Subject: Brushless servo motor for our labelling machines

Hello,

We build labelling and feeding machines and need a compact brushless servo motor for their small horizontal axes. Our next machine range needs 20,000 motors a year. The axes need no holding brake.

The motor runs from our 48 V drives, which give each phase 4 A rms continuously and 17 A rms for 2 seconds. We need 0.5 N m continuously, 3,000 rpm (157 W) and a 1.97 N m peak for starting. The drive has to know the shaft's position within a turn at switch-on, in steps of 0.01 degree or finer, and the winding's temperature. Power and signals must share one cable. The fitter must be able to turn the cable outlet by hand through at least 300 degrees.

It has to fit our existing mounts: a 58 mm square flange, a 40 j6 pilot 2 mm high, and four 5.5 mm holes on a 63 mm circle, on the diagonals, with M5 cap screws put in from the motor side. The shaft end is 9 k6, 20 mm long, with an M3 thread in its end. Flange and shaft run true to DIN 42955 class N. Belts pull with 150 N at the middle of the shaft end, and thrust reaches 50 N either way. Bearings should last 10,000 hours at 3,000 rpm.

The motors stand side by side, so the body may be 65 mm wide at most. It may reach 125 mm behind the flange face, not counting the cable outlet, and stand 95 mm high with the outlet. Please keep it under 1.2 kg without cable. Air reaches 40 °C, and the machines get dust and splashes: IP54. The mount is a metal plate that carries heat away.

You build small electric motors, so dedicated tools are fine at this volume. Final assembly is bench work by hand, and there must be no soldering at that stage.

Regards,
Machine development

**Design reasoning**

**What the drive and the belt ask for**

Two load cases size the motor. The first is heat: 0.5 N m for hours on 4 A, then 1.97 N m for 2 s on 17 A, in 40 °C air. The second is the belt: 150 N acts 10 mm in front of the flange face. With bearing centres 14 and 66.5 mm behind that face, the front bearing carries 150 × 76.5 / 52.5 = 219 N and the rear one 69 N.

**How large a stator the M5 heads allow**

A larger stator gives more torque, but the mounting screws stand at the corners. An M5 head comes within 31.5 − 4.25 = 27.25 mm of the axis. I relieve the housing's corners with R5.5, which puts their surface 27.0 mm from the axis. A 53 mm stator would leave 0.5 mm of wall there. A 50 mm stator leaves 2.0 mm, so 50 mm it is.

The wider rear shield blocks the head's straight path from behind. The screw is laid in from the side, and a 4 mm hexagon key still passes.

**Nine separate teeth, so that the copper fits**

Six poles and nine teeth put one short coil on each tooth. A one-piece ring would have to be wound through slot openings of 7° at 15 mm radius, or 1.8 mm. A 2 mm winding needle does not pass them, and it would also need a lane between coils that otherwise stand 0.3 mm apart. That takes 23% of the coil's room.

Separate teeth are wound from outside. Each takes 37 turns of 0.6 mm wire, 10.5 mm² of copper in 18.1 mm². A round dovetail on each yoke is pressed into the next, which makes a firm ring.

The stack has 72 sheets of 0.35 mm, or 25.2 mm. With 0.85 T assumed in the gap, the flux per pole is 2 × 0.85 × 0.0252 × 0.015 / 3 = 0.214 mWb. Torque at 4 A is 1.5 × 3 × 111 turns × 0.866 × 0.966 × 0.214 mWb × 5.66 A = 0.51 N m. The two factors are for winding and stagger. At 17 A I expect about 2.0 N m after saturation. Both margins are thin and rest on the 0.85 T, and the drag of iron, bearings and seals still comes off. A field calculation with warm magnets has to settle them before release. If they fall short, the stack must grow, for which 13.5 mm of length are free.

The same flux gives about 32 V peak between phases at 3,000 rpm, and resistance takes 7 V more at 4 A. That is 39 of 48 V, with the inductance still to be added.

**Where 33 W goes**

Each phase has 8.7 m of wire, about 0.695 ohm at 100 °C. The copper loss at 4 A is 3 × 4² × 0.695 = 33 W. With an assumed 1.8 K/W to plate and air, the winding stands at 100 °C. Resistance rises during the peak, to 0.75 ohm on average, so it adds about 3 × 17² × 0.75 × 2 s = 1,300 J to 66 g of copper, or 51 K. That ends near 151 °C, only 4 K under class F's 155 °C, with iron loss left out. So class F is not shown: that loss and the real K/W must be found first, or liners, caps and resin must go to class H. With the needle-wound ring the same peak would exceed the limit.

Filled epoxy round the coils carries heat to the housing. The aluminium housing is shrunk over the teeth, 50.00 on 50.08 mm. At 180 °C it opens by 0.18 mm, so the stator slides in with 0.1 mm of room.

**A rotor that hardly cogs**

Nine teeth and six poles cog every 20°. Two rows of magnets turned 10° to each other cancel the main part of that, and crowned magnets soften the rest. A moulded cage sets pitch and stagger. The 14 mm bore of the steel core is pressed on the shaft, H7/s6. Even 0.01 mm of interference gives about 46 MPa and, with friction of 0.1, some 35 N m, so no key is needed. A glass-fibre band holds the magnets. Its outside is 29.16 mm in a 30 mm bore, a gap of 0.42 mm.

**Bearings for a belt**

A thin 61801 would shorten the front end, but with 1.74 kN it lasts (1,740 / 219)³ million turns, 2,800 hours. A 6001 has 5.1 kN. Its worst thrust is 50 N forward plus 80 N from the preload spring, so the equivalent load is 0.56 × 219 + 1.7 × 130 = 344 N and the life about 18,000 hours.

The front bearing is fixed, which keeps the shaft end in place as the motor warms. It is bonded into the flange, because a press fit in aluminium fades with heat, and lies between a shoulder and a circlip. The rear 6000 floats against a wave washer. An O-ring in its seat stops the outer ring from creeping. The C45 shaft sees 150 × 10 / 72 = 21 MPa in bending at its 9 mm root, and 150 × 20 / 149 = 20 MPa in the circlip groove. The sharp corners drawn at both may triple that to about 63 MPa; C45 bears some 280 MPa turn after turn.

**One cable, no soldering at the end**

A resolver needs six wires. A bought 18-bit optical encoder sends position and takes its supply over two, and also reports a Pt1000 that hangs between two coil ends. The encoder's cone is drawn into the shaft by one screw, and a spring plate lets the shaft grow.

Leads soldered to the stator would tie the rear shield to it. Instead, a ring board joins the coils and carries two keyed headers, which stand through windows in the shield. The bought swivel socket comes with crimped leads that plug in, and an earth lead that is screwed down. They lie in loose loops behind the encoder, so the socket can turn 330° between stops. It stands on top, where it adds no width as long as the cable leaves to the rear.

**Castings, profile and stampings**

At 20,000 a year, flange, rear shield and cover are die-cast in A380. The flange's face, pilot and bearing seat are turned in one chucking. The housing is a sawn 6063 profile with its screw holes and a clocking rib extruded in, and its stator and spigot seats are bored in one chucking. Laminations are stamped and interlocked in the die, and end caps and cage are moulded in PBT-GF30.

Four M3 × 70 screws clamp flange, housing and shield. Their heads lie 0.3 mm under the flange face. O-rings seal both spigots, a gasket the socket and a bonded seal the cover. Threads inside the shield end blind in bosses.

**Building and opening it**

The teeth are wound, pressed together, soldered to the board, shrunk into the housing and potted. The rotor goes into the flange with its bearing, and a jig guides it past the magnets' pull into the stator. Then follow shield, tie screws, socket, earth terminal, plugs, encoder and cover. Behind the cover, encoder and plugs can be reached with the motor on the machine. To reach the bearings it has to come off, as the tie screws are under the flange face.

**Check against the request**

- Continuous torque: 0.51 N m estimated before drag, to be tested on the real plate.
- Peak torque: 2.0 N m estimated for 2 s, to be tested. At 48 V it holds only to about 1,300 rpm.
- 3,000 rpm and 157 W: to be tested. By calculation 39 of 48 V are used, inductance aside.
- Position: met, 360° / 2¹⁸ = 0.0014° a step.
- Winding temperature: met for slow heating. The Pt1000 lags in a 2 s peak, so the drive must also guard each phase by its current. Whether the buyer's drives do that, and read this encoder's two-wire link, has still to be asked.
- One cable, outlet turning 300°: met, with 330°. It stops 15° short of straight forward on each side.
- Flange, pilot, holes and shaft end: met, 58 mm square, 40 j6 × 2 mm, four 5.5 mm holes on 63 mm, and 9 k6 × 20 mm with M3.
- DIN 42955 class N: to be tested.
- Belt pull and thrust: met by calculation, with about 63 MPa at worst in the shaft and an 80 N spring against 50 N of thrust.
- Bearing life: met by calculation, 18,000 hours against 10,000. Grease life when hot is to be tested.
- Width: met, 58.6 of 65 mm over the raised side fields.
- Length: met, 111.5 of 125 mm.
- Height: met, 84.3 of 95 mm over the socket's screw head.
- Mass: met, 1.00 of 1.2 kg.
- IP54: to be tested. Only the bearing's own seal guards the shaft. If it lets water in, a lip seal must be added in the 8.8 mm of bore ahead of the circlip.
- No soldering at final assembly: met.
- 20,000 a year: not shown yet. The tooling suits it, but cycle and bench times have to be worked out.

One more weak spot is the earth screw's blind hole, which leaves 0.85 mm of metal under the drill point. Its depth has to be held.

design.py (build123d, millimetres) builds the pieces and their assembly, and ends with product, the parts list, where each made piece names the folder of its shop programs. Its other words: bodies: what moves as one, the first standing still; joins: how the copies of a body hold; joints: a tree, each at 0 in the pose drawn; holds_by: the pair that keeps a setting, or hand, or load; flexible: thin and springy; stops: copies that meet at the end of a range; cables: drawn only; order: each copy with the way it comes from, and how far; show: about six seconds of the product at work; stands: false if it is held, hung or bolted down; mounted: what a wall, door or bench holds; in_place: wound, tied or threaded where it sits; yearly: how many are made in a year; spec: the ratings, loads, sizes and flows of such a product; drives: what moves each axis; tools: tool points with their payload; tolerances: datums, sizes and fits that matter, by piece. Part 1 of 2:

FILE: design.py
"""Brushless synchronous servo motor, 58 mm frame: 48 V, 0.5 N m, six poles, nine teeth, one-cable feedback."""
import functools
import math

from build123d import *


# Pieces on the motor's axis have Z toward the rear and Y up; their places count from the flange face.
FRAME = 58
LENGTH = 111.5
STOCK = 0.4  # on faces of the castings that are machined
EDGE = 0.3  # broken edges
LEAD_IN = 0.5
BARB = 0.3  # of the plugs' latches
DRILL_POINT, LONG_DRILL_POINT = 140, 118  # carbide drills, and the long ones that reach the chamber's floor

# Front flange: the 58 mm servo face, pilot 40 j6, four holes on a 63 circle
FLANGE_T = 7
FLANGE_CORNER = 3
FLANGE_DRAFT = 1.5
PILOT_D, PILOT_H = 40, 2
PILOT_FIT = (-0.005, 0.011)  # j6
PILOT_RECESS_D = 34
MOUNT_CIRCLE, MOUNT_D = 63, 5.5
TIE_CIRCLE, TIE_ANGLE = 57, 60
TIE_CLEAR_D = 3.4
TIE_SINK_D, TIE_SINK = 7.2, 3.3
FRONT_BEARING = (12, 28, 8)  # 6001: bore, outside, width
FRONT_BEARING_AT = 10
FRONT_HUB_BORE = FRONT_BEARING[1] + 0.02  # H7: the fixed bearing is bonded in with a retaining compound for 175 C, as a press fit in aluminium is gone at 55 C
BORE_GROOVE_D, BORE_GROOVE_W = 29.4, 1.3  # DIN 472
FRONT_HUB_D, FRONT_HUB_END, FRONT_LIP_D = 34, 20, 24.5
FLANGE_WEB, FLANGE_RIB, FLANGE_RIB_TOP = 3.5, 2, 10

# Spigots of flange and shield, with their O-rings and dowels
SPIGOT_D, SPIGOT_L, SPIGOT_BORE = 49.96, 4.5, 44.6
O_RING_BORE, O_RING_CORD = 47, 1.5
O_GROOVE_D, O_GROOVE_W, O_GROOVE_AT = 47.7, 2, 1.2
DOWEL_D, DOWEL_L, DOWEL_ANGLE = 2.5, 8, 300
DOWEL_HOLE, DOWEL_PRESS_D, DOWEL_SLIP_D = 4, DOWEL_D - 0.02, DOWEL_D + 0.1  # the spigots centre; the dowels only clock

# Housing
HOUSING_L = 59.5
HOUSING_FLAT, HOUSING_RELIEF_R, EDGE_R = 35, 5.5, 1
HOUSING_CORE_D, STATOR_SEAT_D = 48, 50  # as extruded, and bored
KEY_D, KEY_ANGLE, KEY_NOSE, KEY_PLAY = 2.4, 108, 2.5, 0.3  # an extruded rib clocks the stator by a notch in its board

# Rear shield
SHIELD_AT = FLANGE_T + HOUSING_L
SHIELD_L = LENGTH - SHIELD_AT
SHIELD_FLARE, SHIELD_FLAT, SHIELD_RELIEF_R = 8, 39, 2
NOSE_TAPER, TAIL_TAPER = 0.25, 0.55  # draft a side, before and behind the flare's end
FIELD_W, FIELD_H, FIELD_L = 27, 0.3, 28  # raised field on each side
PAD_W, PAD_H, PAD_HOLE_D = 25, 0.4, 15
PAD_CHAMFER_AT, PAD_CHAMFER = 3.5, 1.4  # on the hole's inner edge, which the leads pass
PAD_BOSS_AT, PAD_BOSS_D, PAD_BOSS_TAPER, PAD_THREAD, PAD_HOLE_L = 25, 5.2, 0.8, 4.3, 8  # bosses keep the socket's screw holes blind
RIM, LEDGE, RECESS = 1.3, 1.7, 3.6  # seat of the cover
SHIELD_FLOOR, CHAMBER_TAPER = 3.5, 1
REAR_BEARING = (10, 26, 8)  # 6000
REAR_BEARING_AT, REAR_SEAT_D = 62.5, 26.02  # the outer ring floats
CREEP_RING_BORE, CREEP_GROOVE_D = 25.5, 28.5  # an O-ring in the seat, squeezed by 17%, keeps the outer ring from creeping round
REAR_HUB_D, REAR_HUB_END, REAR_LIP_D = 32, 8, 21
TIE_BOSS_D, TIE_BOSS_H, TIE_THREAD, DOWEL_BOSS_H = 5.6, 12, 8, 7.5  # bosses keep these holes blind
COVER_SCREW_X, COVER_SCREW_Y, COVER_BOSS_D, COVER_THREAD = 22.4, 8, 6, 6
POST_R, POST_ANGLE, POST_D, POST_H, POST_THREAD = 20.5, 45, 5.4, 13, 6  # carry the encoder's spring plate
EARTH_R, EARTH_ANGLE, EARTH_BOSS_D, EARTH_BOSS_H, EARTH_THREAD = 19, 130, 6.4, 9, 5.5  # its top stays bare
LUG_D, LUG_T, LUG_REACH, LUG_BARREL_D, LUG_L, LUG_ANGLE = 5.7, 0.75, 5.5, 3.3, 5.5, 205  # ring terminal
LOCK_WASHER = (7, 3.2, 0.5)  # DIN 137 M3: outside, bore, thickness
BOSS_REACH = 23.2  # radius at which those bosses end in the wall
WINDOW_PLAY, WINDOW_END_PLAY, WINDOW_TAPER = 0.3, 0.5, 0.2  # a side, where the stator's two headers stand through the floor

# Rear cover and its seal
COVER_T, COVER_PLAY, COVER_PAD_D = 2.4, 0.3, 5.6
COVER_RIB_D, COVER_RIB_W, COVER_RIB_H = 36, 1.8, 1.5
COVER_DISH_D, COVER_DISH = 30, 0.5
SINK_D, COVER_SCREW_L = 6.72, 8  # ISO 10642 M3
SEAL_W, SEAL_T, SEAL_TAPER, SEAL_CORNER = 1.1, 1.6, 0.15, 1.8  # squeezed to 1.2, by 25%; it fills 80% of its gland
SEAL_WALL_W, SEAL_WALL_H = 1.5, 0.8  # the seal is laid round this wall on the cover, and bonded

# Shaft: end 9 k6 x 20 with a DIN 332-D centre, M3 x 9
SHAFT_END_D, SHAFT_END_L = 9.01, 20  # at the upper limit of k6, so that h6 on this size is the standard's band
CENTRE_D, CENTRE_L, CENTRE_THREAD = 5.3, 1.8, 9
BEARING_GRIP = 0.01  # k5 seats
SHAFT_GROOVE_D, SHAFT_GROOVE_W = 11.5, 1.1  # DIN 471
COLLAR_D, CORE_BORE, CORE_GRIP, NECK_D = 16, 14, 0.04, 13  # H7/s6: the core's fit carries the torque
TAIL_D, TAIL_END = 9.8, 78
TAPER_D, TAPER_L, TAPER_RATIO, TAPER_THREAD = 7.5, 7, 3, 7.5  # the encoder's 1:3 cone
REAR_CENTRE_D = 8.5  # a 60 degree centre in the cone's mouth, for grinding
TAPER_GRIP = 0.01  # as its screw draws the cone home

# Active length
SHEET, SHEETS = 0.35, 72
STACK_AT, STACK = 26, SHEETS * SHEET

# Rotor
POLES, MAGNET_ROWS, STAGGER = 6, 2, 10
CORE_D, ROTOR_D, BAND_T = 23, 28.6, 0.25
MAGNET_ARC, MAGNET_L, MAGNET_EDGE, GLUE = 55, 12.5, 1.2, 0.03
CAGE_D, CAGE_T, FINGER_L, FINGER_ARC = 26.4, 0.8, 3, 4.6  # the cage sets the magnets' pitch and the rows' stagger
CORE_L = MAGNET_ROWS * MAGNET_L + CAGE_T + 0.2
CORE_AT, CAGE_AT = (STACK_AT + (STACK - length) / 2 for length in (CORE_L, CAGE_T))
BALANCE_T, BALANCE_HOLES, BALANCE_HOLE_D, BALANCE_CIRCLE = 2, 8, 2.5, 21.4

# Stator
TEETH, FIRST_TOOTH = 9, 288
STATOR_D, STATOR_BORE = 50.08, 30  # the ring has 0.1 of room in the housing at 180 C; half of the grip is left with the housing at 90 C
TOOTH_W, YOKE_AT, SHOE_AT, SHOE_TIP, SHOE_ARC = 5.3, 21.2, 16, 0.9, 33
BACK_GROOVE_W, BACK_GROOVE = 1.2, 0.4
DOVETAIL_D, DOVETAIL_OUT = 1.2, 0.4  # a round dovetail on each yoke is pressed into the next, so that the nine teeth make a firm ring
INTERLOCK_D, INTERLOCK_H, INTERLOCK_GRIP, INTERLOCK_PLACES = 1.6, 0.2, 0.01, [(17.2, 0), (20.6, 0)]  # half shears, by which the die stacks the sheets
PEG_D, PEG_L, PEG_HOLE_D, PEG_PLACES = 1.15, 2, 1.2, [(22.9, -1.5), (22.9, 1.5)]
LINER_T, LINER_YOKE_LEG, LINER_SHOE_LEG, LINER_OVER = 0.2, 4.9, 3.1, 0.5
CAP_T, CAP_ROUND, CAP_FOOT_END = 1.5, 1, 23.6
CAP_INNER_W, CAP_INNER_H, CAP_OUTER_W, CAP_OUTER_H, CAP_WALL = 8.4, 4.5, 12, 7, 1
CAP_SLOT_W, CAP_TAB_W = 1.1, 2.2
WIRE_D = 0.6  # 0.674 over its enamel; 37 turns lie in layers of 7, 6, 7, 6, 7 and 4, and the slot has room for 39
TAIL_X, TAIL_Y, TAIL_H = 21.7, 3, 4.6  # where a coil's two ends rise to the board
COIL_GAP = 0.3  # between neighbouring coils
BOARD_D, BOARD_BORE, BOARD_T, BOARD_NOTCH_W = 47.4, 30.4, 1.6, 2.4
BOARD_AT = STACK_AT + STACK + CAP_OUTER_H
BOARD_TOP = BOARD_AT + BOARD_T
TAIL_HOLE_D, LEAD_HOLE_D = 0.9, 1.4
SENSOR_ANGLE, SENSOR_R, SENSOR_PITCH = FIRST_TOOTH + 180 / TEETH, 21.8, 2
POTTING_FROM, POTTING_TO, POTTING_STEP, POTTING_RECESS_D = 16.8, 61.2, FRONT_HUB_END + 0.6, FRONT_HUB_D + 1

# Headers on the stator's board, their plugs and the leads
HEADER_R, HEADER_W, HEADER_H, HEADER_WALL, HEADER_FOOT = 19.2, 4.2, 12, 0.6, 1.4
HEADER_PLUG_NOSE, HEADER_PLUG_L, RECEPTACLE_WALL, CRIMP_L = 6, 6, 0.25, 2.5
POWER_ANGLE, POWER_PITCH = 270, 3.5
POWER_POLES, SENSOR_POLES = (POWER_PITCH, 0, -POWER_PITCH), (-SENSOR_PITCH / 2, SENSOR_PITCH / 2)  # U, V, W; the Pt1000
POWER_PIN_D, SENSOR_PIN_D = 1.2, 0.6
LEAD_D, SIGNAL_D, LEAD_BEND = 1.6, 0.9, 3.1  # 0.75 and 0.14 mm2; they bend with a radius of so many diameters
LOOP_R, LOOP_AT, LOOP_STEP, SIGNAL_LOOP_R = 20, 100.5, 1.8, 22.2  # the leads' service loops, behind the encoder

# Encoder
ENCODER_AT = SHIELD_AT + POST_H
ENCODER_D, ENCODER_BODY_L, ENCODER_L, ENCODER_WALL = 36, 11, 20, 1.5
ENCODER_SHAFT_D, ENCODER_SHAFT_L, ENCODER_BOARD_AT, ENCODER_BOARD_T = 10, 15.5, 12, 1.2
SPRING_PLATE_T = 0.3
JACK_R, JACK_ANGLES, JACK_SIZE, JACK_PLUG_AT, JACK_PLUG_L = 12, (30, SENSOR_ANGLE), (3.2, 5), 15, 7  # data and sensor plugs

# Swivel socket and plug: Z is up from the base's underside, the barrel lies along Y
SOCKET_AT = 87.8
SOCKET_W, SOCKET_CORNER, SOCKET_H = 24.4, 2, 7.6
SOCKET_SCREWS, SOCKET_SEAT = 19, 6
SOCKET_COLLAR_D, SOCKET_COLLAR_H = 23.5, 10.5
GASKET_T, GASKET_FITTED = 0.6, 0.5
ELBOW_D, ELBOW_SHOULDER = 21, 12.6
SKIRT_W, SKIRT_L, SKIRT_AT, SKIRT_H, SKIRT_TOP = 25, 22, 1.5, 1.8, 15.5  # the foot swells to each side, and slopes into the barrel
BARREL_D, BARREL_H, BARREL_L = 18, 14.6, 34
RIDGE_W, RIDGE_H, RIDGE_FALL = 6.5, 25, 0.7
SWIVEL, SWIVEL_RANGE = -3, 330
PLUG_D, PLUG_COLLAR_L, PLUG_L, PLUG_FLATS = 16.5, 3.5, 11, 15.2
CABLE_D = 8.5
SPINDLE_D, PASSAGE_D, PASSAGE_H = 15, 11.5, 17
STOP_R, STOP_D, STOP_H = 9.2, 1.6, 1.3  # a pin under the elbow ends the swivel in a groove of the base
LOCK_AT, LOCK_L = 7, 2
PLUG_KEY_W, PLUG_KEY_H = 1.5, 0.8  # the plug goes in one way only, and finds its key before the pins
INSERT_D, INSERT_AT, INSERT_L, CONTACT_R, CONTACT_D, POWER_CONTACT_D = 14, 19, 5, 3.8, 1, 1.5

# Standard parts
BORE_RING_T, BORE_RING_LUG, BORE_RING_B, BORE_RING_HOLE, BORE_RING_GAP = 1.2, 4.8, 2.9, 2, 5.4  # DIN 472, 28 x 1.2
SHAFT_RING_T, SHAFT_RING_LUG, SHAFT_RING_B, SHAFT_RING_HOLE, SHAFT_RING_WIDE, SHAFT_RING_GAP = 1, 3.3, 1.8, 1.7, 3.4, 3.3  # DIN 471, 12 x 1
# The rings lie on the loaded flanks of their grooves, whose spare width is under the bearing
BORE_GROOVE_AT, SHAFT_GROOVE_AT = FRONT_BEARING_AT - BORE_RING_T, FRONT_BEARING_AT - SHAFT_RING_T
# Two nested turns, free height 2.8 and 72 N/mm: 80 N hold the front bearing on its circlip against the rated thrust of 50 N
WAVE_OD, WAVE_ID, WAVE_T, WAVE_TURNS, WAVE_HIGH = 25.6, 21.4, 0.3, 2, 1.7
INNER_RING_WALL, OUTER_RING_WALL, BEARING_SEAL_SUNK, BALL_D = 2.55, 2, 0.3, 4.4

# Labels, left blank
FILM = 0.1
NAMEPLATE_L, NAMEPLATE_W, NAMEPLATE_AT = 52.5, 26, 36
OCTAGON_FLATS, OCTAGON_AT = 25, 20
TRIANGLE_SIDE, TRIANGLE_AT = 25, 41.5

BASE = (Align.CENTER, Align.CENTER, Align.MIN)
PITCH = {2.5: 0.45, 3: 0.5}


def polar(r, angle):
    return r * math.cos(math.radians(angle)), r * math.sin(math.radians(angle))


def slope(length, angle):
    return length * math.tan(math.radians(angle))


TIE_PLACES = [polar(TIE_CIRCLE / 2, TIE_ANGLE + 90 * k) for k in range(4)]
MOUNT_PLACES = [polar(MOUNT_CIRCLE / 2, 45 + 90 * k) for k in range(4)]
DOWEL_PLACE = polar(TIE_CIRCLE / 2, DOWEL_ANGLE)
KEY_PLACE = polar(HOUSING_CORE_D / 2, KEY_ANGLE)
COVER_PLACES = [(i * COVER_SCREW_X, j * COVER_SCREW_Y) for i in (1, -1) for j in (1, -1)]
POST_PLACES = [polar(POST_R, POST_ANGLE + 180 * k) for k in range(2)]
EARTH_PLACE = polar(EARTH_R, EARTH_ANGLE)
SOCKET_PLACES = [(i * SOCKET_SCREWS / 2, j * SOCKET_SCREWS / 2) for i in (1, -1) for j in (1, -1)]
TOOTH_ANGLES = [FIRST_TOOTH + 360 / TEETH * k for k in range(TEETH)]
POWER_CONTACT_PLACES = [polar(CONTACT_R, 15 + 50 * k) for k in range(4)]  # U, V, W, PE
CONTACT_PLACES = [(1, -0.8), (-1, -0.8), *[polar(CONTACT_R, 225 + 45 * k) for k in range(3)]]  # the data pair; two for a brake, and a spare
POWER_SEAT, SENSOR_HEADER_SEAT = (Location((*polar(HEADER_R, angle), 0), (0, 0, angle)) for angle in (POWER_ANGLE, SENSOR_ANGLE))
PAD_PLANE = Plane(origin=(0, FRAME / 2 + PAD_H, SOCKET_AT - SHIELD_AT), x_dir=(1, 0, 0), z_dir=(0, 1, 0))


def half_section(*points, round_at=(), radius=0.8):
    """A section through (diameter, z) points, to revolve about Z; the points numbered in round_at get a radius."""
    with BuildSketch(Plane.XZ, mode=Mode.PRIVATE) as section:
        Polygon(*[(d / 2, z) for d, z in points], align=None)
        if round_at:
            fillet([section.vertices().sort_by_distance((points[k][0] / 2, points[k][1], 0))[0] for k in round_at], radius)
    return section.sketch


def cross(z, width, flat, relief_r, edge_r=EDGE_R):
    """The body's outline: a square with its four corners relieved."""
    with BuildSketch(Plane.XY.offset(z), mode=Mode.PRIVATE) as outline:
        Rectangle(width, flat)
        Rectangle(flat, width)
        inner, outer = outline.vertices().group_by(lambda v: round(math.hypot(v.X, v.Y), 3))
        fillet(inner, relief_r)
        fillet([v for v in outline.vertices() if max(abs(v.X), abs(v.Y)) > width / 2 - 0.01], edge_r)
    return outline.sketch


def shield_outline(z, inset, edge_r=EDGE_R):
    return cross(z, FRAME - 2 * inset, SHIELD_FLAT - 2 * inset, SHIELD_RELIEF_R + inset, edge_r)


@functools.cache
def blind_hole(d, depth, drill_d, drill_depth, point=DRILL_POINT):
    """A tapped or reamed hole from z = 0 down, with the rest of the drilled hole and the drill's point."""
    with BuildPart(mode=Mode.PRIVATE) as hole:
        revolve(half_section((0, 0), (d, 0), (d, -depth), (drill_d, -depth), (drill_d, -drill_depth), (0, -drill_depth - slope(drill_d / 2, 90 - point / 2))), Axis.Z)
    return hole.part


def drilled_hole(d, depth):
    with BuildPart(mode=Mode.PRIVATE) as hole:
        revolve(half_section((0, 0), (d, 0), (d, -depth), (0, -depth - slope(d / 2, 90 - DRILL_POINT / 2))), Axis.Z)
    return hole.part


def tapped_hole(d, depth, point=DRILL_POINT):
    return blind_hole(d, depth, d - PITCH[d], depth + 3 * PITCH[d], point)


def dowel_seat():
    return blind_hole(DOWEL_PRESS_D, DOWEL_HOLE, DOWEL_D - 0.2, DOWEL_HOLE + 0.6)


def facing_front(place, z):
    return Location((*place, z), (180, 0, 0))


def spigot_profile(z, way):
    """Points along a spigot from its root at z to its tip, past the O-ring groove."""
    steps = [(SPIGOT_D, 0), (SPIGOT_D, O_GROOVE_AT), (O_GROOVE_D, O_GROOVE_AT), (O_GROOVE_D, O_GROOVE_AT + O_GROOVE_W), (SPIGOT_D, O_GROOVE_AT + O_GROOVE_W),
             (SPIGOT_D, SPIGOT_L - LEAD_IN), (SPIGOT_D - 2 * LEAD_IN, SPIGOT_L)]
    return [(d, z + way * s) for d, s in steps]


# ---------------------------------------------------------------- casing

@functools.cache
def flange_casting():
    bore, seat_end = FRONT_BEARING[1], FRONT_BEARING_AT + FRONT_BEARING[2]
    back, tip, nose = FLANGE_T + STOCK, FLANGE_T + SPIGOT_L + STOCK, -PILOT_H - STOCK
    with BuildPart() as casting:
        with BuildSketch(Plane.XY.offset(-STOCK)):
            RectangleRounded(FRAME, FRAME, FLANGE_CORNER)
        extrude(amount=FLANGE_T + 2 * STOCK, taper=FLANGE_DRAFT)
        Cylinder(SPIGOT_BORE / 2 + 1, 3 * FLANGE_T, mode=Mode.SUBTRACT)
        revolve(half_section(
            (SPIGOT_D + 1.2, -STOCK), (PILOT_D + 1.2, -STOCK), (PILOT_D + 0.8, nose), (PILOT_RECESS_D - 0.8, nose), (PILOT_RECESS_D - 1.3, -STOCK),
            (bore - 0.5, -STOCK), (bore - 1.8, seat_end - STOCK), (FRONT_LIP_D - 0.8, seat_end - STOCK), (FRONT_LIP_D - 1.3, FRONT_HUB_END),
            (FRONT_HUB_D, FRONT_HUB_END), (FRONT_HUB_D + 1.4, FLANGE_WEB), (SPIGOT_BORE - 1, FLANGE_WEB), (SPIGOT_BORE, tip),
            (SPIGOT_D + 0.8, tip), (SPIGOT_D + 1.2, back), round_at=(1, 4, 6, 10, 11)), Axis.Z)
        with BuildSketch(Plane.XY.offset(FLANGE_WEB - 1)):
            with PolarLocations((FRONT_HUB_D + SPIGOT_BORE) / 4, 8):
                Rectangle((SPIGOT_BORE - FRONT_HUB_D) / 2 + 1.6, FLANGE_RIB + 0.8)
        extrude(amount=FLANGE_RIB_TOP - FLANGE_WEB + 1, taper=3)
        with Locations(*[(*p, -STOCK) for p in MOUNT_PLACES]):
            Cone(MOUNT_D / 2 - 0.25, MOUNT_D / 2 - 0.75, FLANGE_T + 2 * STOCK, align=BASE, mode=Mode.SUBTRACT)
        with Locations(*[(*p, -STOCK) for p in TIE_PLACES]):
            Cone(TIE_SINK_D / 2 - 0.6, TIE_SINK_D / 2 - 0.9, TIE_SINK, align=BASE, mode=Mode.SUBTRACT)
    return casting.part


def make_front_flange():
    bore, seat_end, tip = FRONT_HUB_BORE, FRONT_BEARING_AT + FRONT_BEARING[2], FLANGE_T + SPIGOT_L
    groove, groove_end = BORE_GROOVE_AT, BORE_GROOVE_AT + BORE_GROOVE_W
    with BuildPart() as flange:
        add(flange_casting())
        # Face, pilot, recess and bearing seat
        revolve(half_section(
            (0, -PILOT_H - 1), (2 * FRAME, -PILOT_H - 1), (2 * FRAME, 0), (PILOT_D, 0), (PILOT_D, LEAD_IN - PILOT_H), (PILOT_D - 2 * LEAD_IN, -PILOT_H),
            (PILOT_RECESS_D + 2 * EDGE, -PILOT_H), (PILOT_RECESS_D, EDGE - PILOT_H), (PILOT_RECESS_D, 0), (bore + 2 * LEAD_IN, 0), (bore, LEAD_IN),
            (bore, groove), (BORE_GROOVE_D, groove), (BORE_GROOVE_D, groove_end), (bore, groove_end), (bore, seat_end),
            (FRONT_LIP_D, seat_end), (FRONT_LIP_D, FRONT_HUB_END + 1), (0, FRONT_HUB_END + 1)), Axis.Z, mode=Mode.SUBTRACT)
        # Back face and spigot
        revolve(half_section((2 * FRAME, FLANGE_T), *spigot_profile(FLANGE_T, 1), (SPIGOT_BORE - 2, tip), (SPIGOT_BORE - 2, tip + 1), (2 * FRAME, tip + 1)), Axis.Z, mode=Mode.SUBTRACT)
        for z in (0, FLANGE_T):
            chamfer(flange.faces().filter_by(Plane.XY).filter_by_position(Axis.Z, z - 0.01, z + 0.01).sort_by(SortBy.AREA)[-1].outer_wire().edges(), EDGE)
        with Locations(*[facing_front(p, 0) for p in MOUNT_PLACES]):
            CounterSinkHole(MOUNT_D / 2, MOUNT_D / 2 + EDGE, counter_sink_angle=90)
        with Locations(*[facing_front(p, 0) for p in TIE_PLACES]):
            CounterBoreHole(TIE_CLEAR_D / 2, TIE_SINK_D / 2, TIE_SINK)
        with Locations((*DOWEL_PLACE, FLANGE_T)):
            add(dowel_seat(), mode=Mode.SUBTRACT)
    return flange.part


def housing_section():
    with BuildSketch(mode=Mode.PRIVATE) as section:
        add(cross(0, FRAME, HOUSING_FLAT, HOUSING_RELIEF_R))
        Circle(HOUSING_CORE_D / 2, mode=Mode.SUBTRACT)
        with Locations(KEY_PLACE):
            Circle(KEY_D / 2)
        with Locations(*TIE_PLACES):
            Circle(TIE_CLEAR_D / 2, mode=Mode.SUBTRACT)
    return section.sketch


STATOR_STOP = STACK_AT + STACK - FLANGE_T  # the shoulder that the stator is pushed against
REAR_SEAT_AT = HOUSING_L - SPIGOT_L - 0.2
KEY_CLEAR_D = HOUSING_CORE_D - KEY_D - 0.2


def make_housing():
    mouth = STATOR_SEAT_D + 2 * slope(1, 20)
    with BuildPart() as housing:
        extrude(housing_section(), amount=HOUSING_L)
        revolve(half_section(
            (0, 0), (mouth, 0), (STATOR_SEAT_D, 1), (STATOR_SEAT_D, STATOR_STOP), (HOUSING_CORE_D - 0.2, STATOR_STOP), (KEY_CLEAR_D, STATOR_STOP + KEY_NOSE), (KEY_CLEAR_D, REAR_SEAT_AT),
            (STATOR_SEAT_D, REAR_SEAT_AT), (STATOR_SEAT_D, HOUSING_L - 1), (mouth, HOUSING_L), (0, HOUSING_L)), Axis.Z, mode=Mode.SUBTRACT)
        with Locations(facing_front(DOWEL_PLACE, 0), Pos(*DOWEL_PLACE, HOUSING_L)):
            add(drilled_hole(DOWEL_SLIP_D, DOWEL_HOLE + 1), mode=Mode.SUBTRACT)
    return housing.part


COVER_SEAT = SHIELD_L - RECESS
TOP_WALL = TAIL_TAPER + RIM + LEDGE + CHAMBER_TAPER  # at its thickest
REAR_SEAT_END = REAR_BEARING_AT + REAR_BEARING[2] + WAVE_HIGH - SHIELD_AT
CREEP_GROOVE_AT = REAR_BEARING_AT + (REAR_BEARING[2] - O_GROOVE_W) / 2 - SHIELD_AT


def header_outline(z, poles, grown=0, longer=0, seat=Location()):
    """Round a row of poles along Y."""
    with BuildSketch(Plane.XY.offset(z), mode=Mode.PRIVATE) as outline:
        with Locations(seat):
            SlotCenterToCenter(max(poles) - min(poles) + 2 * longer, HEADER_W + 2 * grown, rotation=90)
    return outline.sketch


@functools.cache
def shield_casting():
    half, tip, mouth = FRAME / 2, -SPIGOT_L - STOCK, TAIL_TAPER + RIM + LEDGE
    with BuildPart() as casting:
        loft([cross(-STOCK, FRAME - 2 * NOSE_TAPER, HOUSING_FLAT - 2 * NOSE_TAPER, HOUSING_RELIEF_R), shield_outline(SHIELD_FLARE, 0)], ruled=True)
        loft([shield_outline(SHIELD_FLARE, 0), shield_outline(SHIELD_L - EDGE, TAIL_TAPER), shield_outline(SHIELD_L, TAIL_TAPER + EDGE)], ruled=True)
        # The field on each side runs out toward the rear
        with BuildSketch(Plane.XY.offset(SHIELD_FLARE)):
            Rectangle(FRAME + 2 * FIELD_H, FIELD_W)
        with BuildSketch(Plane.XY.offset(SHIELD_FLARE + FIELD_L)):
            Rectangle(FRAME - 2 * TAIL_TAPER, FIELD_W - 2)
        loft(ruled=True)
        # Pad for the socket
        with BuildSketch(Plane.XY.offset(SHIELD_FLARE)):
            with Locations((0, half + PAD_H + STOCK - 0.8)):
                Rectangle(PAD_W + 0.5, 2.4)
        extrude(amount=SOCKET_AT - SHIELD_AT + PAD_W / 2 - SHIELD_FLARE, taper=1)
        # Seat of the cover, and the encoder's chamber
        loft([shield_outline(COVER_SEAT, TAIL_TAPER + RIM + 0.2), shield_outline(SHIELD_L, TAIL_TAPER + RIM - 0.1)], ruled=True, mode=Mode.SUBTRACT)
        loft([shield_outline(SHIELD_FLOOR, mouth + CHAMBER_TAPER + 0.6, 1), shield_outline(SHIELD_FLOOR + 0.8, mouth + CHAMBER_TAPER, 1.5), shield_outline(COVER_SEAT, mouth, 1.5)], ruled=True, mode=Mode.SUBTRACT)
        for x, y in COVER_PLACES:
            for z, grown in ((SHIELD_FLOOR - 1, CHAMBER_TAPER), (COVER_SEAT, 0)):
                with BuildSketch(Plane.XY.offset(z)):
                    with Locations((x + math.copysign(0.6, x), y)):
                        SlotCenterToCenter(1.2, COVER_BOSS_D + 2 * grown)
            loft(ruled=True)
        # Bosses for the tie screws and the dowel, and for the encoder and the earth terminal, which run into the wall
        for places, top in ((TIE_PLACES, TIE_BOSS_H), ([DOWEL_PLACE], DOWEL_BOSS_H)):
            with Locations(*[(*p, SHIELD_FLOOR - 0.5) for p in places]):
                Cone(TIE_BOSS_D / 2 + 0.45, TIE_BOSS_D / 2, top - SHIELD_FLOOR + 0.5, align=BASE)
        for r, angles, d, top in ((POST_R, (POST_ANGLE, POST_ANGLE + 180), POST_D, POST_H), (EARTH_R, (EARTH_ANGLE,), EARTH_BOSS_D, EARTH_BOSS_H)):
            with BuildSketch(Plane.XY.offset(top)):
                with Locations(*[Rot(0, 0, angle) for angle in angles]):
                    SlotCenterPoint(((r + BOSS_REACH) / 2, 0), (r, 0), d)
            extrude(amount=SHIELD_FLOOR - 0.5 - top, taper=-3)
        with Locations(*[(side * SOCKET_SCREWS / 2, PAD_BOSS_AT, SHIELD_FLOOR - 0.5) for side in (-1, 1)]):
            Cone(PAD_BOSS_D / 2 + PAD_BOSS_TAPER, PAD_BOSS_D / 2, SOCKET_AT - SHIELD_AT + (SOCKET_SCREWS + PAD_BOSS_D) / 2 - SHIELD_FLOOR + 0.5, align=BASE)
        # Spigot and bearing hub
        revolve(half_section(
            (SPIGOT_D + 1.2, -STOCK), (SPIGOT_D + 0.8, tip), (SPIGOT_BORE + 0.4, tip), (SPIGOT_BORE - 0.3, -STOCK)), Axis.Z)
        revolve(half_section(
            (0, tip), (REAR_HUB_D - 0.4, tip), (REAR_HUB_D + 0.3, -STOCK), (REAR_HUB_D + 0.3, SHIELD_FLOOR), (REAR_HUB_D - 0.4, REAR_HUB_END), (0, REAR_HUB_END), round_at=(4,)), Axis.Z)
        revolve(half_section(
            (REAR_HUB_D + 0.3, -STOCK - 1), (REAR_HUB_D + 0.3, -STOCK), (REAR_HUB_D + 1.1, STOCK), (SPIGOT_BORE - 1.1, STOCK), (SPIGOT_BORE - 0.3, -STOCK), (SPIGOT_BORE - 0.3, -STOCK - 1)), Axis.Z, mode=Mode.SUBTRACT)
        revolve(half_section(
            (0, tip), (REAR_SEAT_D - 0.5, tip), (REAR_SEAT_D - 1.6, REAR_SEAT_END - STOCK), (REAR_LIP_D - 0.8, REAR_SEAT_END - STOCK), (REAR_LIP_D - 1.4, REAR_HUB_END), (0, REAR_HUB_END), round_at=(2,)), Axis.Z, mode=Mode.SUBTRACT)
        # Windows for the headers, narrowest where the die's halves meet
        for poles, seat in ((POWER_POLES, POWER_SEAT), (SENSOR_POLES, SENSOR_HEADER_SEAT)):
            loft([header_outline(z, poles, WINDOW_PLAY + taper, WINDOW_END_PLAY - WINDOW_PLAY, seat)
                  for z, taper in ((-STOCK, WINDOW_TAPER / 4), (STOCK, 0), (SHIELD_FLOOR + 0.1, WINDOW_TAPER))], ruled=True, mode=Mode.SUBTRACT)
    return casting.part


def lead_hole():
    under = -PAD_CHAMFER_AT - PAD_CHAMFER
    with BuildPart(mode=Mode.PRIVATE) as hole:
        revolve(half_section((0, 0), (PAD_HOLE_D, 0), (PAD_HOLE_D, -PAD_CHAMFER_AT), (PAD_HOLE_D + 2 * PAD_CHAMFER, under), (PAD_HOLE_D, under), (PAD_HOLE_D, -PAD_HOLE_L), (0, -PAD_HOLE_L)), Axis.Z)
    return hole.part


def make_rear_shield():
    with BuildPart() as shield:
        add(shield_casting())
        # Joint face, spigot and bearing seat
        revolve(half_section(
            (2 * FRAME, -SPIGOT_L - 1), (2 * FRAME, 0), *spigot_profile(0, -1), (REAR_SEAT_D + 2 * LEAD_IN, -SPIGOT_L), (REAR_SEAT_D, LEAD_IN - SPIGOT_L),
            (REAR_SEAT_D, CREEP_GROOVE_AT), (CREEP_GROOVE_D, CREEP_GROOVE_AT), (CREEP_GROOVE_D, CREEP_GROOVE_AT + O_GROOVE_W), (REAR_SEAT_D, CREEP_GROOVE_AT + O_GROOVE_W),
            (REAR_SEAT_D, REAR_SEAT_END), (REAR_LIP_D, REAR_SEAT_END), (REAR_LIP_D, REAR_HUB_END + 1), (0, REAR_HUB_END + 1), (0, -SPIGOT_L - 1)), Axis.Z, mode=Mode.SUBTRACT)
        with Locations(*[facing_front(p, 0) for p in TIE_PLACES]):
            add(tapped_hole(3, TIE_THREAD), mode=Mode.SUBTRACT)
        with Locations(facing_front(DOWEL_PLACE, 0)):
            add(dowel_seat(), mode=Mode.SUBTRACT)
        with Locations(*[(*p, COVER_SEAT) for p in COVER_PLACES]):
            add(tapped_hole(3, COVER_THREAD), mode=Mode.SUBTRACT)
        with Locations(*[(*p, POST_H) for p in POST_PLACES]):
            add(tapped_hole(2.5, POST_THREAD, LONG_DRILL_POINT), mode=Mode.SUBTRACT)
        with Locations((*EARTH_PLACE, EARTH_BOSS_H)):
            add(tapped_hole(3, EARTH_THREAD, LONG_DRILL_POINT), mode=Mode.SUBTRACT)
        # The socket's seat
        with BuildSketch(PAD_PLANE):
            Rectangle(FRAME, FRAME)
        extrude(amount=2, mode=Mode.SUBTRACT)
        with Locations(PAD_PLANE.location):
            add(lead_hole(), mode=Mode.SUBTRACT)
        with Locations(*[PAD_PLANE.location * Pos(*p) for p in SOCKET_PLACES]):
            add(tapped_hole(2.5, PAD_THREAD), mode=Mode.SUBTRACT)
    return shield.part


COVER_INSET = TAIL_TAPER + RIM + 0.2 + COVER_PLAY
COVER_PAD_H = RECESS - COVER_T
SEAL_INSET = COVER_INSET + 0.1


def seal_outline(z, inset):
    """So far inside the outer edge of the seal's foot."""
    return shield_outline(z, SEAL_INSET + inset, max(SEAL_CORNER - inset, 0.5))


def make_rear_cover():
    """Its pads stand on z = 0, and limit the squeeze of the seal."""
    with BuildPart() as cover:
        wall_top = COVER_PAD_H - SEAL_WALL_H
        loft([seal_outline(COVER_PAD_H, SEAL_W), seal_outline(wall_top, SEAL_W + 0.1)], ruled=True)
        loft([seal_outline(COVER_PAD_H, SEAL_W + SEAL_WALL_W), seal_outline(wall_top, SEAL_W + SEAL_WALL_W - 0.1)], ruled=True, mode=Mode.SUBTRACT)
        loft([shield_outline(COVER_PAD_H, SEAL_INSET), shield_outline(RECESS, COVER_INSET)], ruled=True)
        with Locations(*COVER_PLACES):
            Cone(COVER_PAD_D / 2 - 0.1, COVER_PAD_D / 2, COVER_PAD_H, align=BASE)
        rib_foot = COVER_PAD_H - COVER_RIB_H
        revolve(half_section((COVER_RIB_D, COVER_PAD_H), (COVER_RIB_D - 0.4, rib_foot), (COVER_RIB_D - 2 * COVER_RIB_W + 0.4, rib_foot), (COVER_RIB_D - 2 * COVER_RIB_W, COVER_PAD_H)), Axis.Z)
        revolve(half_section((0, RECESS), (COVER_DISH_D + 2, RECESS), (COVER_DISH_D, RECESS - COVER_DISH), (0, RECESS - COVER_DISH)), Axis.Z, mode=Mode.SUBTRACT)
        with Locations(*COVER_PLACES):
            add(cast_countersink(), mode=Mode.SUBTRACT)
    return cover.part


def cast_countersink():
    with BuildPart(mode=Mode.PRIVATE) as sink:
        revolve(half_section((0, 0), (3.2, 0), (3.4, RECESS - (SINK_D - 3.4) / 2), (SINK_D, RECESS), (0, RECESS)), Axis.Z)
    return sink.part


def make_cover_seal():
    """Its foot, at z = 0, is bonded to the cover."""
    with BuildPart() as seal:
        loft([seal_outline(0, 0), seal_outline(SEAL_T, SEAL_TAPER)], ruled=True)
        loft([seal_outline(0, SEAL_W), seal_outline(SEAL_T, SEAL_W - SEAL_TAPER)], ruled=True, mode=Mode.SUBTRACT)
        fillet(seal.edges().group_by(Axis.Z)[-1], 0.3)  # the bead that presses on the shield's ledge
    return seal.part


# ---------------------------------------------------------------- rotor

FRONT_SEAT_D, REAR_JOURNAL_D, CORE_SEAT_D = FRONT_BEARING[0] + BEARING_GRIP, REAR_BEARING[0] + BEARING_GRIP, CORE_BORE + CORE_GRIP
COLLAR_FROM, COLLAR_TO, CORE_SEAT_TO = FRONT_BEARING_AT + FRONT_BEARING[2], CORE_AT - BALANCE_T, CORE_AT + CORE_L + BALANCE_T + 1
REAR_JOURNAL_TO = REAR_BEARING_AT + REAR_BEARING[2] + 0.5
TAPER_END_D = TAPER_D - TAPER_L / TAPER_RATIO
REAR_CENTRE_L = (REAR_CENTRE_D - TAPER_D) / (slope(2, 30) - 1 / TAPER_RATIO)
REAR_CENTRE_END = (TAPER_D - REAR_CENTRE_L / TAPER_RATIO, TAIL_END - REAR_CENTRE_L)


def make_shaft():
    groove, groove_end = SHAFT_GROOVE_AT, SHAFT_GROOVE_AT + SHAFT_GROOVE_W
    with BuildPart() as shaft:
        revolve(half_section(
            (0, CENTRE_L - SHAFT_END_L), (CENTRE_D - 2 * slope(CENTRE_L, 30), CENTRE_L - SHAFT_END_L), (CENTRE_D, -SHAFT_END_L),
            (SHAFT_END_D - 2 * LEAD_IN, -SHAFT_END_L), (SHAFT_END_D, LEAD_IN - SHAFT_END_L), (SHAFT_END_D, 0),
            (FRONT_SEAT_D - 2 * EDGE, 0), (FRONT_SEAT_D, EDGE), (FRONT_SEAT_D, groove), (SHAFT_GROOVE_D, groove), (SHAFT_GROOVE_D, groove_end),
            (FRONT_SEAT_D, groove_end), (FRONT_SEAT_D, COLLAR_FROM), (COLLAR_D - 2 * EDGE, COLLAR_FROM), (COLLAR_D, COLLAR_FROM + EDGE), (COLLAR_D, COLLAR_TO),
            (CORE_SEAT_D, COLLAR_TO), (CORE_SEAT_D, CORE_SEAT_TO - 1), (NECK_D, CORE_SEAT_TO + 0.5), (NECK_D, REAR_BEARING_AT),
            (REAR_JOURNAL_D, REAR_BEARING_AT), (REAR_JOURNAL_D, REAR_JOURNAL_TO), (TAIL_D, REAR_JOURNAL_TO + 0.5), (TAIL_D, TAIL_END - EDGE), (TAIL_D - 2 * EDGE, TAIL_END),
            (REAR_CENTRE_D, TAIL_END), REAR_CENTRE_END, (TAPER_END_D, TAIL_END - TAPER_L), (0, TAIL_END - TAPER_L)), Axis.Z)
        with Locations(facing_front((0, 0), -SHAFT_END_L)):
            add(tapped_hole(3, CENTRE_THREAD), mode=Mode.SUBTRACT)
        with Locations((0, 0, TAIL_END - TAPER_L)):
            add(tapped_hole(3, TAPER_THREAD), mode=Mode.SUBTRACT)
    return shaft.part


def tube(d, bore, length, lead=0):
    """A plain sleeve; lead chamfers the mouths of its bore."""
    with BuildPart() as sleeve:
        Cylinder(d / 2, length, align=BASE)
        Hole(bore / 2)
        if lead:
            chamfer(sleeve.edges().filter_by(GeomType.CIRCLE).group_by(SortBy.RADIUS)[0], lead)
    return sleeve.part


def make_rotor_core():
    return tube(CORE_D, CORE_BORE, CORE_L, LEAD_IN)


def make_balance_ring():
    with BuildPart() as ring:
        with BuildSketch():
            Circle(ROTOR_D / 2)
            Circle(CORE_BORE / 2, mode=Mode.SUBTRACT)
            with PolarLocations(BALANCE_CIRCLE / 2, BALANCE_HOLES):  # take the balancing putty
                Circle(BALANCE_HOLE_D / 2, mode=Mode.SUBTRACT)
        extrude(amount=BALANCE_T)
    return ring.part


def make_magnet():
    """Crowned: its edges have 0.4 of the middle's thickness, against cogging."""
    seat, half = CORE_D / 2 + GLUE, MAGNET_ARC / 2
    with BuildPart() as magnet:
        with BuildSketch():
            with BuildLine():
                ThreePointArc(polar(seat, -half), (seat, 0), polar(seat, half))
                Line(polar(seat, half), polar(seat + MAGNET_EDGE, half))
                ThreePointArc(polar(seat + MAGNET_EDGE, half), (ROTOR_D / 2, 0), polar(seat + MAGNET_EDGE, -half))
                Line(polar(seat + MAGNET_EDGE, -half), polar(seat, -half))
            make_face()
        extrude(amount=MAGNET_L)
    return magnet.part


def make_magnet_cage():
    """Lies between the two rows. Its fingers stand in their gaps, so that each magnet has a place of its own; they are magnetised once the glue has set."""
    seat = CORE_D / 2 + GLUE
    with BuildPart() as cage:
        Cylinder(CAGE_D / 2, CAGE_T, align=BASE)
        for row, z in enumerate((-FINGER_L, CAGE_T)):
            with BuildSketch(Plane.XY.offset(z)):
                with PolarLocations(0, POLES, 180 / POLES + row * STAGGER):
                    Polygon((0, 0), polar(CAGE_D, -FINGER_ARC / 2), polar(CAGE_D, FINGER_ARC / 2), align=None)
                Circle(seat + MAGNET_EDGE, mode=Mode.INTERSECT)
            extrude(amount=FINGER_L)
        Hole(seat)
    return cage.part


def make_rotor_band():
    return tube(ROTOR_D + 2 * (GLUE + BAND_T), ROTOR_D + 2 * GLUE, CORE_L + 2 * BALANCE_T)


# ---------------------------------------------------------------- stator: a tooth lies along X

HALF_PITCH = 180 / TEETH
COIL_HALF = TOOTH_W / 2 + LINER_T  # the first layer lies on the liners


def tooth_outline():
    outer, bore, inner = STATOR_D / 2, STATOR_BORE / 2, YOKE_AT / math.cos(math.radians(HALF_PITCH))
    tip, middle = polar(bore, SHOE_ARC / 2), (inner + outer) / 2
    flank = [tip, (tip[0] + SHOE_TIP, tip[1] + 0.2), (SHOE_AT, TOOTH_W / 2 + 0.6), (SHOE_AT, TOOTH_W / 2), (YOKE_AT, TOOTH_W / 2), polar(inner, HALF_PITCH), polar(outer, HALF_PITCH)]
    with BuildSketch(mode=Mode.PRIVATE) as tooth:
        with BuildLine():
            Polyline(*flank)
            ThreePointArc(flank[-1], (outer, 0), polar(outer, -HALF_PITCH))
            Polyline(*[(x, -y) for x, y in flank])
            ThreePointArc((tip[0], -tip[1]), (bore, 0), tip)
        make_face()
        fillet([v for v in tooth.vertices() if abs(abs(v.Y) - TOOTH_W / 2) < 0.01], LINER_T)
        with Locations(Rot(0, 0, HALF_PITCH) * Pos(middle, DOVETAIL_OUT)):
            Circle((DOVETAIL_D + INTERLOCK_GRIP) / 2)
        with Locations(Rot(0, 0, -HALF_PITCH) * Pos(middle, DOVETAIL_OUT)):
            Circle(DOVETAIL_D / 2, mode=Mode.SUBTRACT)
        with Locations((outer + BACK_GROOVE_W / 2 - BACK_GROOVE, 0)):
            Circle(BACK_GROOVE_W / 2, mode=Mode.SUBTRACT)
    return tooth.sketch


def tooth_sheet():
    with BuildPart(mode=Mode.PRIVATE) as sheet:
        extrude(tooth_outline(), amount=SHEET, dir=(0, 0, 1))
        with Locations(*PEG_PLACES):
            Hole(PEG_HOLE_D / 2)
    return sheet.part


def make_lamination():
    """The pegs of its half shears are pressed into the next sheet as it is blanked."""
    with BuildPart() as lamination:
        add(tooth_sheet())
        with Locations(*[(*p, SHEET) for p in INTERLOCK_PLACES]):
            Cylinder((INTERLOCK_D + INTERLOCK_GRIP) / 2, INTERLOCK_H, align=BASE)
        with Locations(*INTERLOCK_PLACES):
            Cylinder(INTERLOCK_D / 2, INTERLOCK_H, align=BASE, mode=Mode.SUBTRACT)
    return lamination.part


def make_end_lamination():
    """Pierced where the others are half sheared: it parts one stack from the next."""
    with BuildPart() as lamination:
        add(tooth_sheet())
        with Locations(*INTERLOCK_PLACES):
            Hole(INTERLOCK_D / 2)
    return lamination.part


@functools.cache
def make_slot_liner():
    flank = TOOTH_W / 2
    with BuildPart() as liner:
        with BuildSketch(Plane.XY.offset(-LINER_OVER)) as section:
            Polygon((SHOE_AT, flank), (YOKE_AT, flank), (YOKE_AT, flank + LINER_YOKE_LEG), (YOKE_AT - LINER_T, flank + LINER_YOKE_LEG), (YOKE_AT - LINER_T, flank + LINER_T),
                    (SHOE_AT + LINER_T, flank + LINER_T), (SHOE_AT + LINER_T, flank + LINER_SHOE_LEG), (SHOE_AT, flank + LINER_SHOE_LEG), align=None)
            fillet(section.vertices().group_by(Axis.Y)[1], LINER_T)
            fillet(section.vertices().group_by(Axis.Y)[0], 2 * LINER_T)
        extrude(amount=STACK + 2 * LINER_OVER)
    return liner.part


@functools.cache
def make_end_cap():
    with BuildPart() as cap:
        # Saddle for the coil, between the liners' ends
        with BuildSketch(Plane.YZ.offset(SHOE_AT - 0.2)) as saddle:
            Rectangle(TOOTH_W, CAP_T, align=(Align.CENTER, Align.MIN))
            fillet(saddle.vertices().group_by(Axis.Y)[-1], CAP_ROUND)
        extrude(amount=YOKE_AT - SHOE_AT + 0.4)
        # Foot on the yoke, with its two pegs
        with BuildSketch():
            with Locations((CAP_FOOT_END, 0)):
                Rectangle(CAP_FOOT_END - YOKE_AT - CAP_WALL / 2, TOOTH_W, align=(Align.MAX, Align.CENTER))
        extrude(amount=CAP_WALL)
        with Locations(*[(*p, -PEG_L) for p in PEG_PLACES]):
            Cylinder(PEG_D / 2, PEG_L, align=BASE)
        chamfer(cap.edges().group_by(Axis.Z)[0], 0.2)
        # Cheeks
        with BuildSketch():
            with Locations((SHOE_AT, 0)):
                Rectangle(3, CAP_INNER_W, align=(Align.MAX, Align.CENTER))
            Circle(STATOR_BORE / 2 + 0.1, mode=Mode.SUBTRACT)
        extrude(amount=CAP_INNER_H, taper=0.6)
        with BuildSketch():
            with Locations((YOKE_AT + CAP_WALL / 2, 0)):
                Rectangle(CAP_WALL, CAP_OUTER_W)
        extrude(amount=CAP_OUTER_H, taper=0.6)
        # Slots for the coil's ends, and the tab that locates the board
        with BuildSketch(Plane.YZ.offset(YOKE_AT - 1)):
            with Locations((TAIL_Y, TAIL_H - WIRE_D), (-TAIL_Y, TAIL_H - WIRE_D)):
                Trapezoid(CAP_SLOT_W, CAP_OUTER_H, 91, align=(Align.CENTER, Align.MIN))
        extrude(amount=CAP_WALL + 2, mode=Mode.SUBTRACT)
        with BuildSketch(Plane.XY.offset(CAP_OUTER_H)):
            with Locations((YOKE_AT + CAP_WALL / 2, 0)):
                Rectangle(CAP_WALL - 2 * slope(CAP_OUTER_H, 0.6), CAP_TAB_W)
        extrude(amount=BOARD_T, taper=0.6)
    return cap.part


@functools.cache
def make_coil():
    """The room that the turns fill: it widens with the slot."""
    first, last = SHOE_AT + LINER_T, YOKE_AT - LINER_T
    with BuildPart() as coil:
        for x in (first, last):
            build = slope(x, HALF_PITCH) - COIL_GAP / 2 - COIL_HALF
            with BuildSketch(Plane.YZ.offset(x)):
                with Locations((0, STACK / 2)):
                    RectangleRounded(2 * (COIL_HALF + build), STACK + 2 * (CAP_T + build), CAP_ROUND + build)
        loft(ruled=True)
        with BuildSketch(Plane.YZ.offset(SHOE_AT)):
            with Locations((0, STACK / 2)):
                RectangleRounded(2 * COIL_HALF, STACK + 2 * CAP_T, CAP_ROUND)
        extrude(amount=YOKE_AT - SHOE_AT, mode=Mode.SUBTRACT)
        chamfer([edge for face in coil.faces().filter_by(Plane.YZ) for edge in face.inner_wires()[0].edges()], LINER_T)
        for y in (TAIL_Y, -TAIL_Y):
            with BuildLine() as tail:
                FilletPolyline((last - 0.5, y, STACK + TAIL_H), (TAIL_X, y, STACK + TAIL_H), (TAIL_X, y, STACK + CAP_OUTER_H + BOARD_T + 0.4), radius=WIRE_D)
            with BuildSketch(Plane(origin=tail.line @ 0, z_dir=(1, 0, 0))):
                Circle(WIRE_D / 2)
            sweep(path=tail.line)
    return coil.part


def turned(x, y, angle):
    return tuple(Vector(x, y).rotate(Axis.Z, angle))[:2]


TAIL_PLACES = [[turned(TAIL_X, side * TAIL_Y, angle) for side in (-1, 1)] for angle in TOOTH_ANGLES]
POWER_PIN_PLACES = [turned(HEADER_R, y, POWER_ANGLE) for y in POWER_POLES]
SENSOR_PLACES = [turned(SENSOR_R, y, SENSOR_ANGLE) for y in SENSOR_POLES]
SENSOR_PIN_PLACES = [turned(HEADER_R, y, SENSOR_ANGLE) for y in SENSOR_POLES]


def board_outline():
    with BuildSketch(mode=Mode.PRIVATE) as outline:
        Circle(BOARD_D / 2)
        Circle(BOARD_BORE / 2, mode=Mode.SUBTRACT)
        with PolarLocations(YOKE_AT - EDGE, TEETH, FIRST_TOOTH):
            RectangleRounded(6, BOARD_NOTCH_W, 0.6, align=(Align.MIN, Align.CENTER), mode=Mode.SUBTRACT)
        with Locations(KEY_PLACE):
            Circle((KEY_D + KEY_PLAY) / 2, mode=Mode.SUBTRACT)
    return outline.sketch


@functools.cache
def make_connection_board():
    with BuildPart() as board:
        extrude(board_outline(), amount=BOARD_T)
        with Locations(*[p for pair in TAIL_PLACES for p in pair], *SENSOR_PLACES, *SENSOR_PIN_PLACES):
            Hole(TAIL_HOLE_D / 2)
        with Locations(*POWER_PIN_PLACES):
            Hole(LEAD_HOLE_D / 2)
    return board.part


@functools.cache
def make_temperature_sensor():
    """Hangs under the board, between two coil ends; z = 0 is the board's underside."""
    with BuildPart() as sensor:
        with Locations((0, 0, -1.6)):
            Box(1.4, SENSOR_PITCH + 0.8, 2.2)
        with Locations(*[(0, y, -1) for y in SENSOR_POLES]):
            Cylinder(SENSOR_PIN_D / 2, BOARD_T + 1.4, align=BASE)
    return sensor.part

def header_plug_nose(poles):
    """From the header's mouth at z = 0 down: a keyway in one side, a latch on the other."""
    flank = HEADER_W / 2 - HEADER_WALL
    with BuildPart(mode=Mode.PRIVATE) as nose:
        extrude(header_outline(0, poles, -HEADER_WALL), amount=HEADER_PLUG_NOSE, dir=(0, 0, -1))
        chamfer(nose.edges().group_by(Axis.Z)[0], EDGE)
        with Locations((flank, (poles[0] + poles[1]) / 2)):
            Box(1.4, 0.8, 2 * HEADER_PLUG_NOSE, mode=Mode.SUBTRACT)
        with BuildSketch(Plane.XZ):
            Polygon((-flank, -3.5), (-flank, -1.7), (-flank - BARB, -2), align=None)
        extrude(amount=0.8, both=True)
    return nose.part


def header(poles, pin_d):
    """Stands on the board at z = 0, on a foot that clears the coil ends' solder."""
    with BuildPart() as body:
        extrude(header_outline(0, poles, -HEADER_WALL), amount=HEADER_FOOT, dir=(0, 0, 1))
        extrude(header_outline(HEADER_FOOT, poles), amount=HEADER_H - HEADER_FOOT, dir=(0, 0, 1))
        chamfer(body.edges().group_by(Axis.Z)[-1], EDGE)
        with Locations((0, 0, HEADER_H)):
            add(header_plug_nose(poles), mode=Mode.SUBTRACT)
        with Locations(*[(0, y) for y in poles]):
            Hole(pin_d / 2)
    return body.part


def header_pin(d):
    with BuildPart() as pin:
        with Locations((0, 0, -BOARD_T - 0.5)):
            Cylinder(d / 2, BOARD_T + HEADER_H - 1, align=BASE)
        chamfer(pin.edges().group_by(Axis.Z)[-1], d / 4)
    return pin.part


def header_plug(poles, lead_d):
    with BuildPart() as plug:
        extrude(header_outline(0, poles), amount=HEADER_PLUG_L, dir=(0, 0, 1))
        chamfer(plug.edges().group_by(Axis.Z)[-1], EDGE)
        add(header_plug_nose(poles))
        with Locations(*[(0, y) for y in poles]):
            Hole(lead_d / 2 + RECEPTACLE_WALL)
    return plug.part


def receptacle(pin_d, lead_d):
    """Takes the pin at one end, and is crimped onto the lead at the other."""
    outside, barrel, mouth, top = lead_d + 2 * RECEPTACLE_WALL, lead_d + 0.1, 0.5 - HEADER_PLUG_NOSE, HEADER_PLUG_L - 0.5
    with BuildPart() as sleeve:
        revolve(half_section((0, 0), (pin_d, 0), (pin_d, mouth), (outside, mouth), (outside, top), (barrel, top), (barrel, top - CRIMP_L), (0, top - CRIMP_L)), Axis.Z)
    return sleeve.part


@functools.cache
def make_power_header():
    return header(POWER_POLES, POWER_PIN_D)


def make_power_pin():
    return header_pin(POWER_PIN_D)


def make_power_plug():
    """12 across at most, so that it passes the socket's base and the hole in the pad."""
    return header_plug(POWER_POLES, LEAD_D)


def make_power_receptacle():
    return receptacle(POWER_PIN_D, LEAD_D)


@functools.cache
def make_sensor_header():
    return header(SENSOR_POLES, SENSOR_PIN_D)


def make_sensor_pin():
    return header_pin(SENSOR_PIN_D)


def make_sensor_plug():
    return header_plug(SENSOR_POLES, SIGNAL_D)


def make_sensor_receptacle():
    return receptacle(SENSOR_PIN_D, SIGNAL_D)


def tooth_place(k, z=0, flipped=False):
    """On tooth k, z behind the stack's front face."""
    return Location((0, 0, STACK_AT + z), (0, 0, TOOTH_ANGLES[k])) * Rot(180 * flipped, 0, 0)


LINER_SEATS = [tooth_place(k, STACK * far, far) for k in range(TEETH) for far in (0, 1)]
CAP_SEATS = [tooth_place(k, STACK * far, not far) for k in range(TEETH) for far in (0, 1)]
COIL_SEATS = [tooth_place(k) for k in range(TEETH)]
SENSOR_SEAT = Location((*polar(SENSOR_R, SENSOR_ANGLE), BOARD_AT), (0, 0, SENSOR_ANGLE))


def make_potting():
    """Resin: it fills all that the stator leaves free in the housing. Its bore is the teeth's own: a PTFE mandrel of 29.9 swells onto them in the oven, and shrinks free as it cools."""
    stop = STACK_AT + STACK
    with BuildPart() as stack:
        extrude(tooth_outline(), amount=STACK, dir=(0, 0, 1))
    embedded = [(stack.part, COIL_SEATS), (make_slot_liner(), LINER_SEATS), (make_end_cap(), CAP_SEATS), (make_coil(), COIL_SEATS), (make_temperature_sensor(), [SENSOR_SEAT]),
                (make_power_header(), [Pos(0, 0, BOARD_TOP) * POWER_SEAT]), (make_sensor_header(), [Pos(0, 0, BOARD_TOP) * SENSOR_HEADER_SEAT]),
                (make_power_pin(), [Pos(*p, BOARD_TOP) for p in POWER_PIN_PLACES]), (make_sensor_pin(), [Pos(*p, BOARD_TOP) for p in SENSOR_PIN_PLACES])]
    with BuildPart() as potting:
        revolve(half_section(
            (STATOR_BORE, POTTING_STEP), (POTTING_RECESS_D, POTTING_STEP), (POTTING_RECESS_D + 3, POTTING_FROM), (STATOR_SEAT_D, POTTING_FROM), (STATOR_SEAT_D, stop), (HOUSING_CORE_D, stop),
            (HOUSING_CORE_D, POTTING_TO), (STATOR_BORE, POTTING_TO)), Axis.Z)
        with Locations((*KEY_PLACE, stop)):
            Cylinder(KEY_D / 2, POTTING_TO - stop, align=BASE, mode=Mode.SUBTRACT)
        with BuildSketch(Plane.XY.offset(BOARD_AT)):
            add(board_outline())
        extrude(amount=BOARD_T, mode=Mode.SUBTRACT)
        for part, seats in embedded:
            with Locations(*seats):
                add(part, mode=Mode.SUBTRACT)
    return potting.solids().sort_by(SortBy.VOLUME)[-1]


# ---------------------------------------------------------------- encoder: z = 0 is the underside of its spring plate

JACK_SEATS = [Location((*polar(JACK_R, angle), 0), (0, 0, angle)) for angle in JACK_ANGLES]
ENCODER_INSIDE = ENCODER_D - 2 * ENCODER_WALL


def make_encoder_spring_plate():
    """A gimbal: stiff in torsion, soft along and across the shaft."""
    with BuildPart() as plate:
        with BuildSketch():
            Circle(ENCODER_D / 2 - 0.5)
            SlotCenterToCenter(2 * POST_R, POST_D)
            Circle(ENCODER_D / 2 - 3, mode=Mode.SUBTRACT)
            Rectangle(5, ENCODER_D - 4)
            Circle(11)
            Circle(7, mode=Mode.SUBTRACT)
            with Locations((POST_R, 0), (-POST_R, 0)):
                Circle(1.35, mode=Mode.SUBTRACT)
        extrude(amount=SPRING_PLATE_T)
    return plate.part


def make_encoder_body():
    bore, ledge = ENCODER_SHAFT_D + 0.1, ENCODER_INSIDE - 2
    with BuildPart() as body:
        revolve(half_section((bore, SPRING_PLATE_T), (22, SPRING_PLATE_T), (22, 1.5), (ENCODER_D - 1, 1.5), (ENCODER_D, 2), (ENCODER_D, ENCODER_BODY_L), (ENCODER_INSIDE, ENCODER_BODY_L),
                             (ENCODER_INSIDE, ENCODER_BOARD_AT), (ledge, ENCODER_BOARD_AT), (ledge, 9), (bore, 9)), Axis.Z)
    return body.part
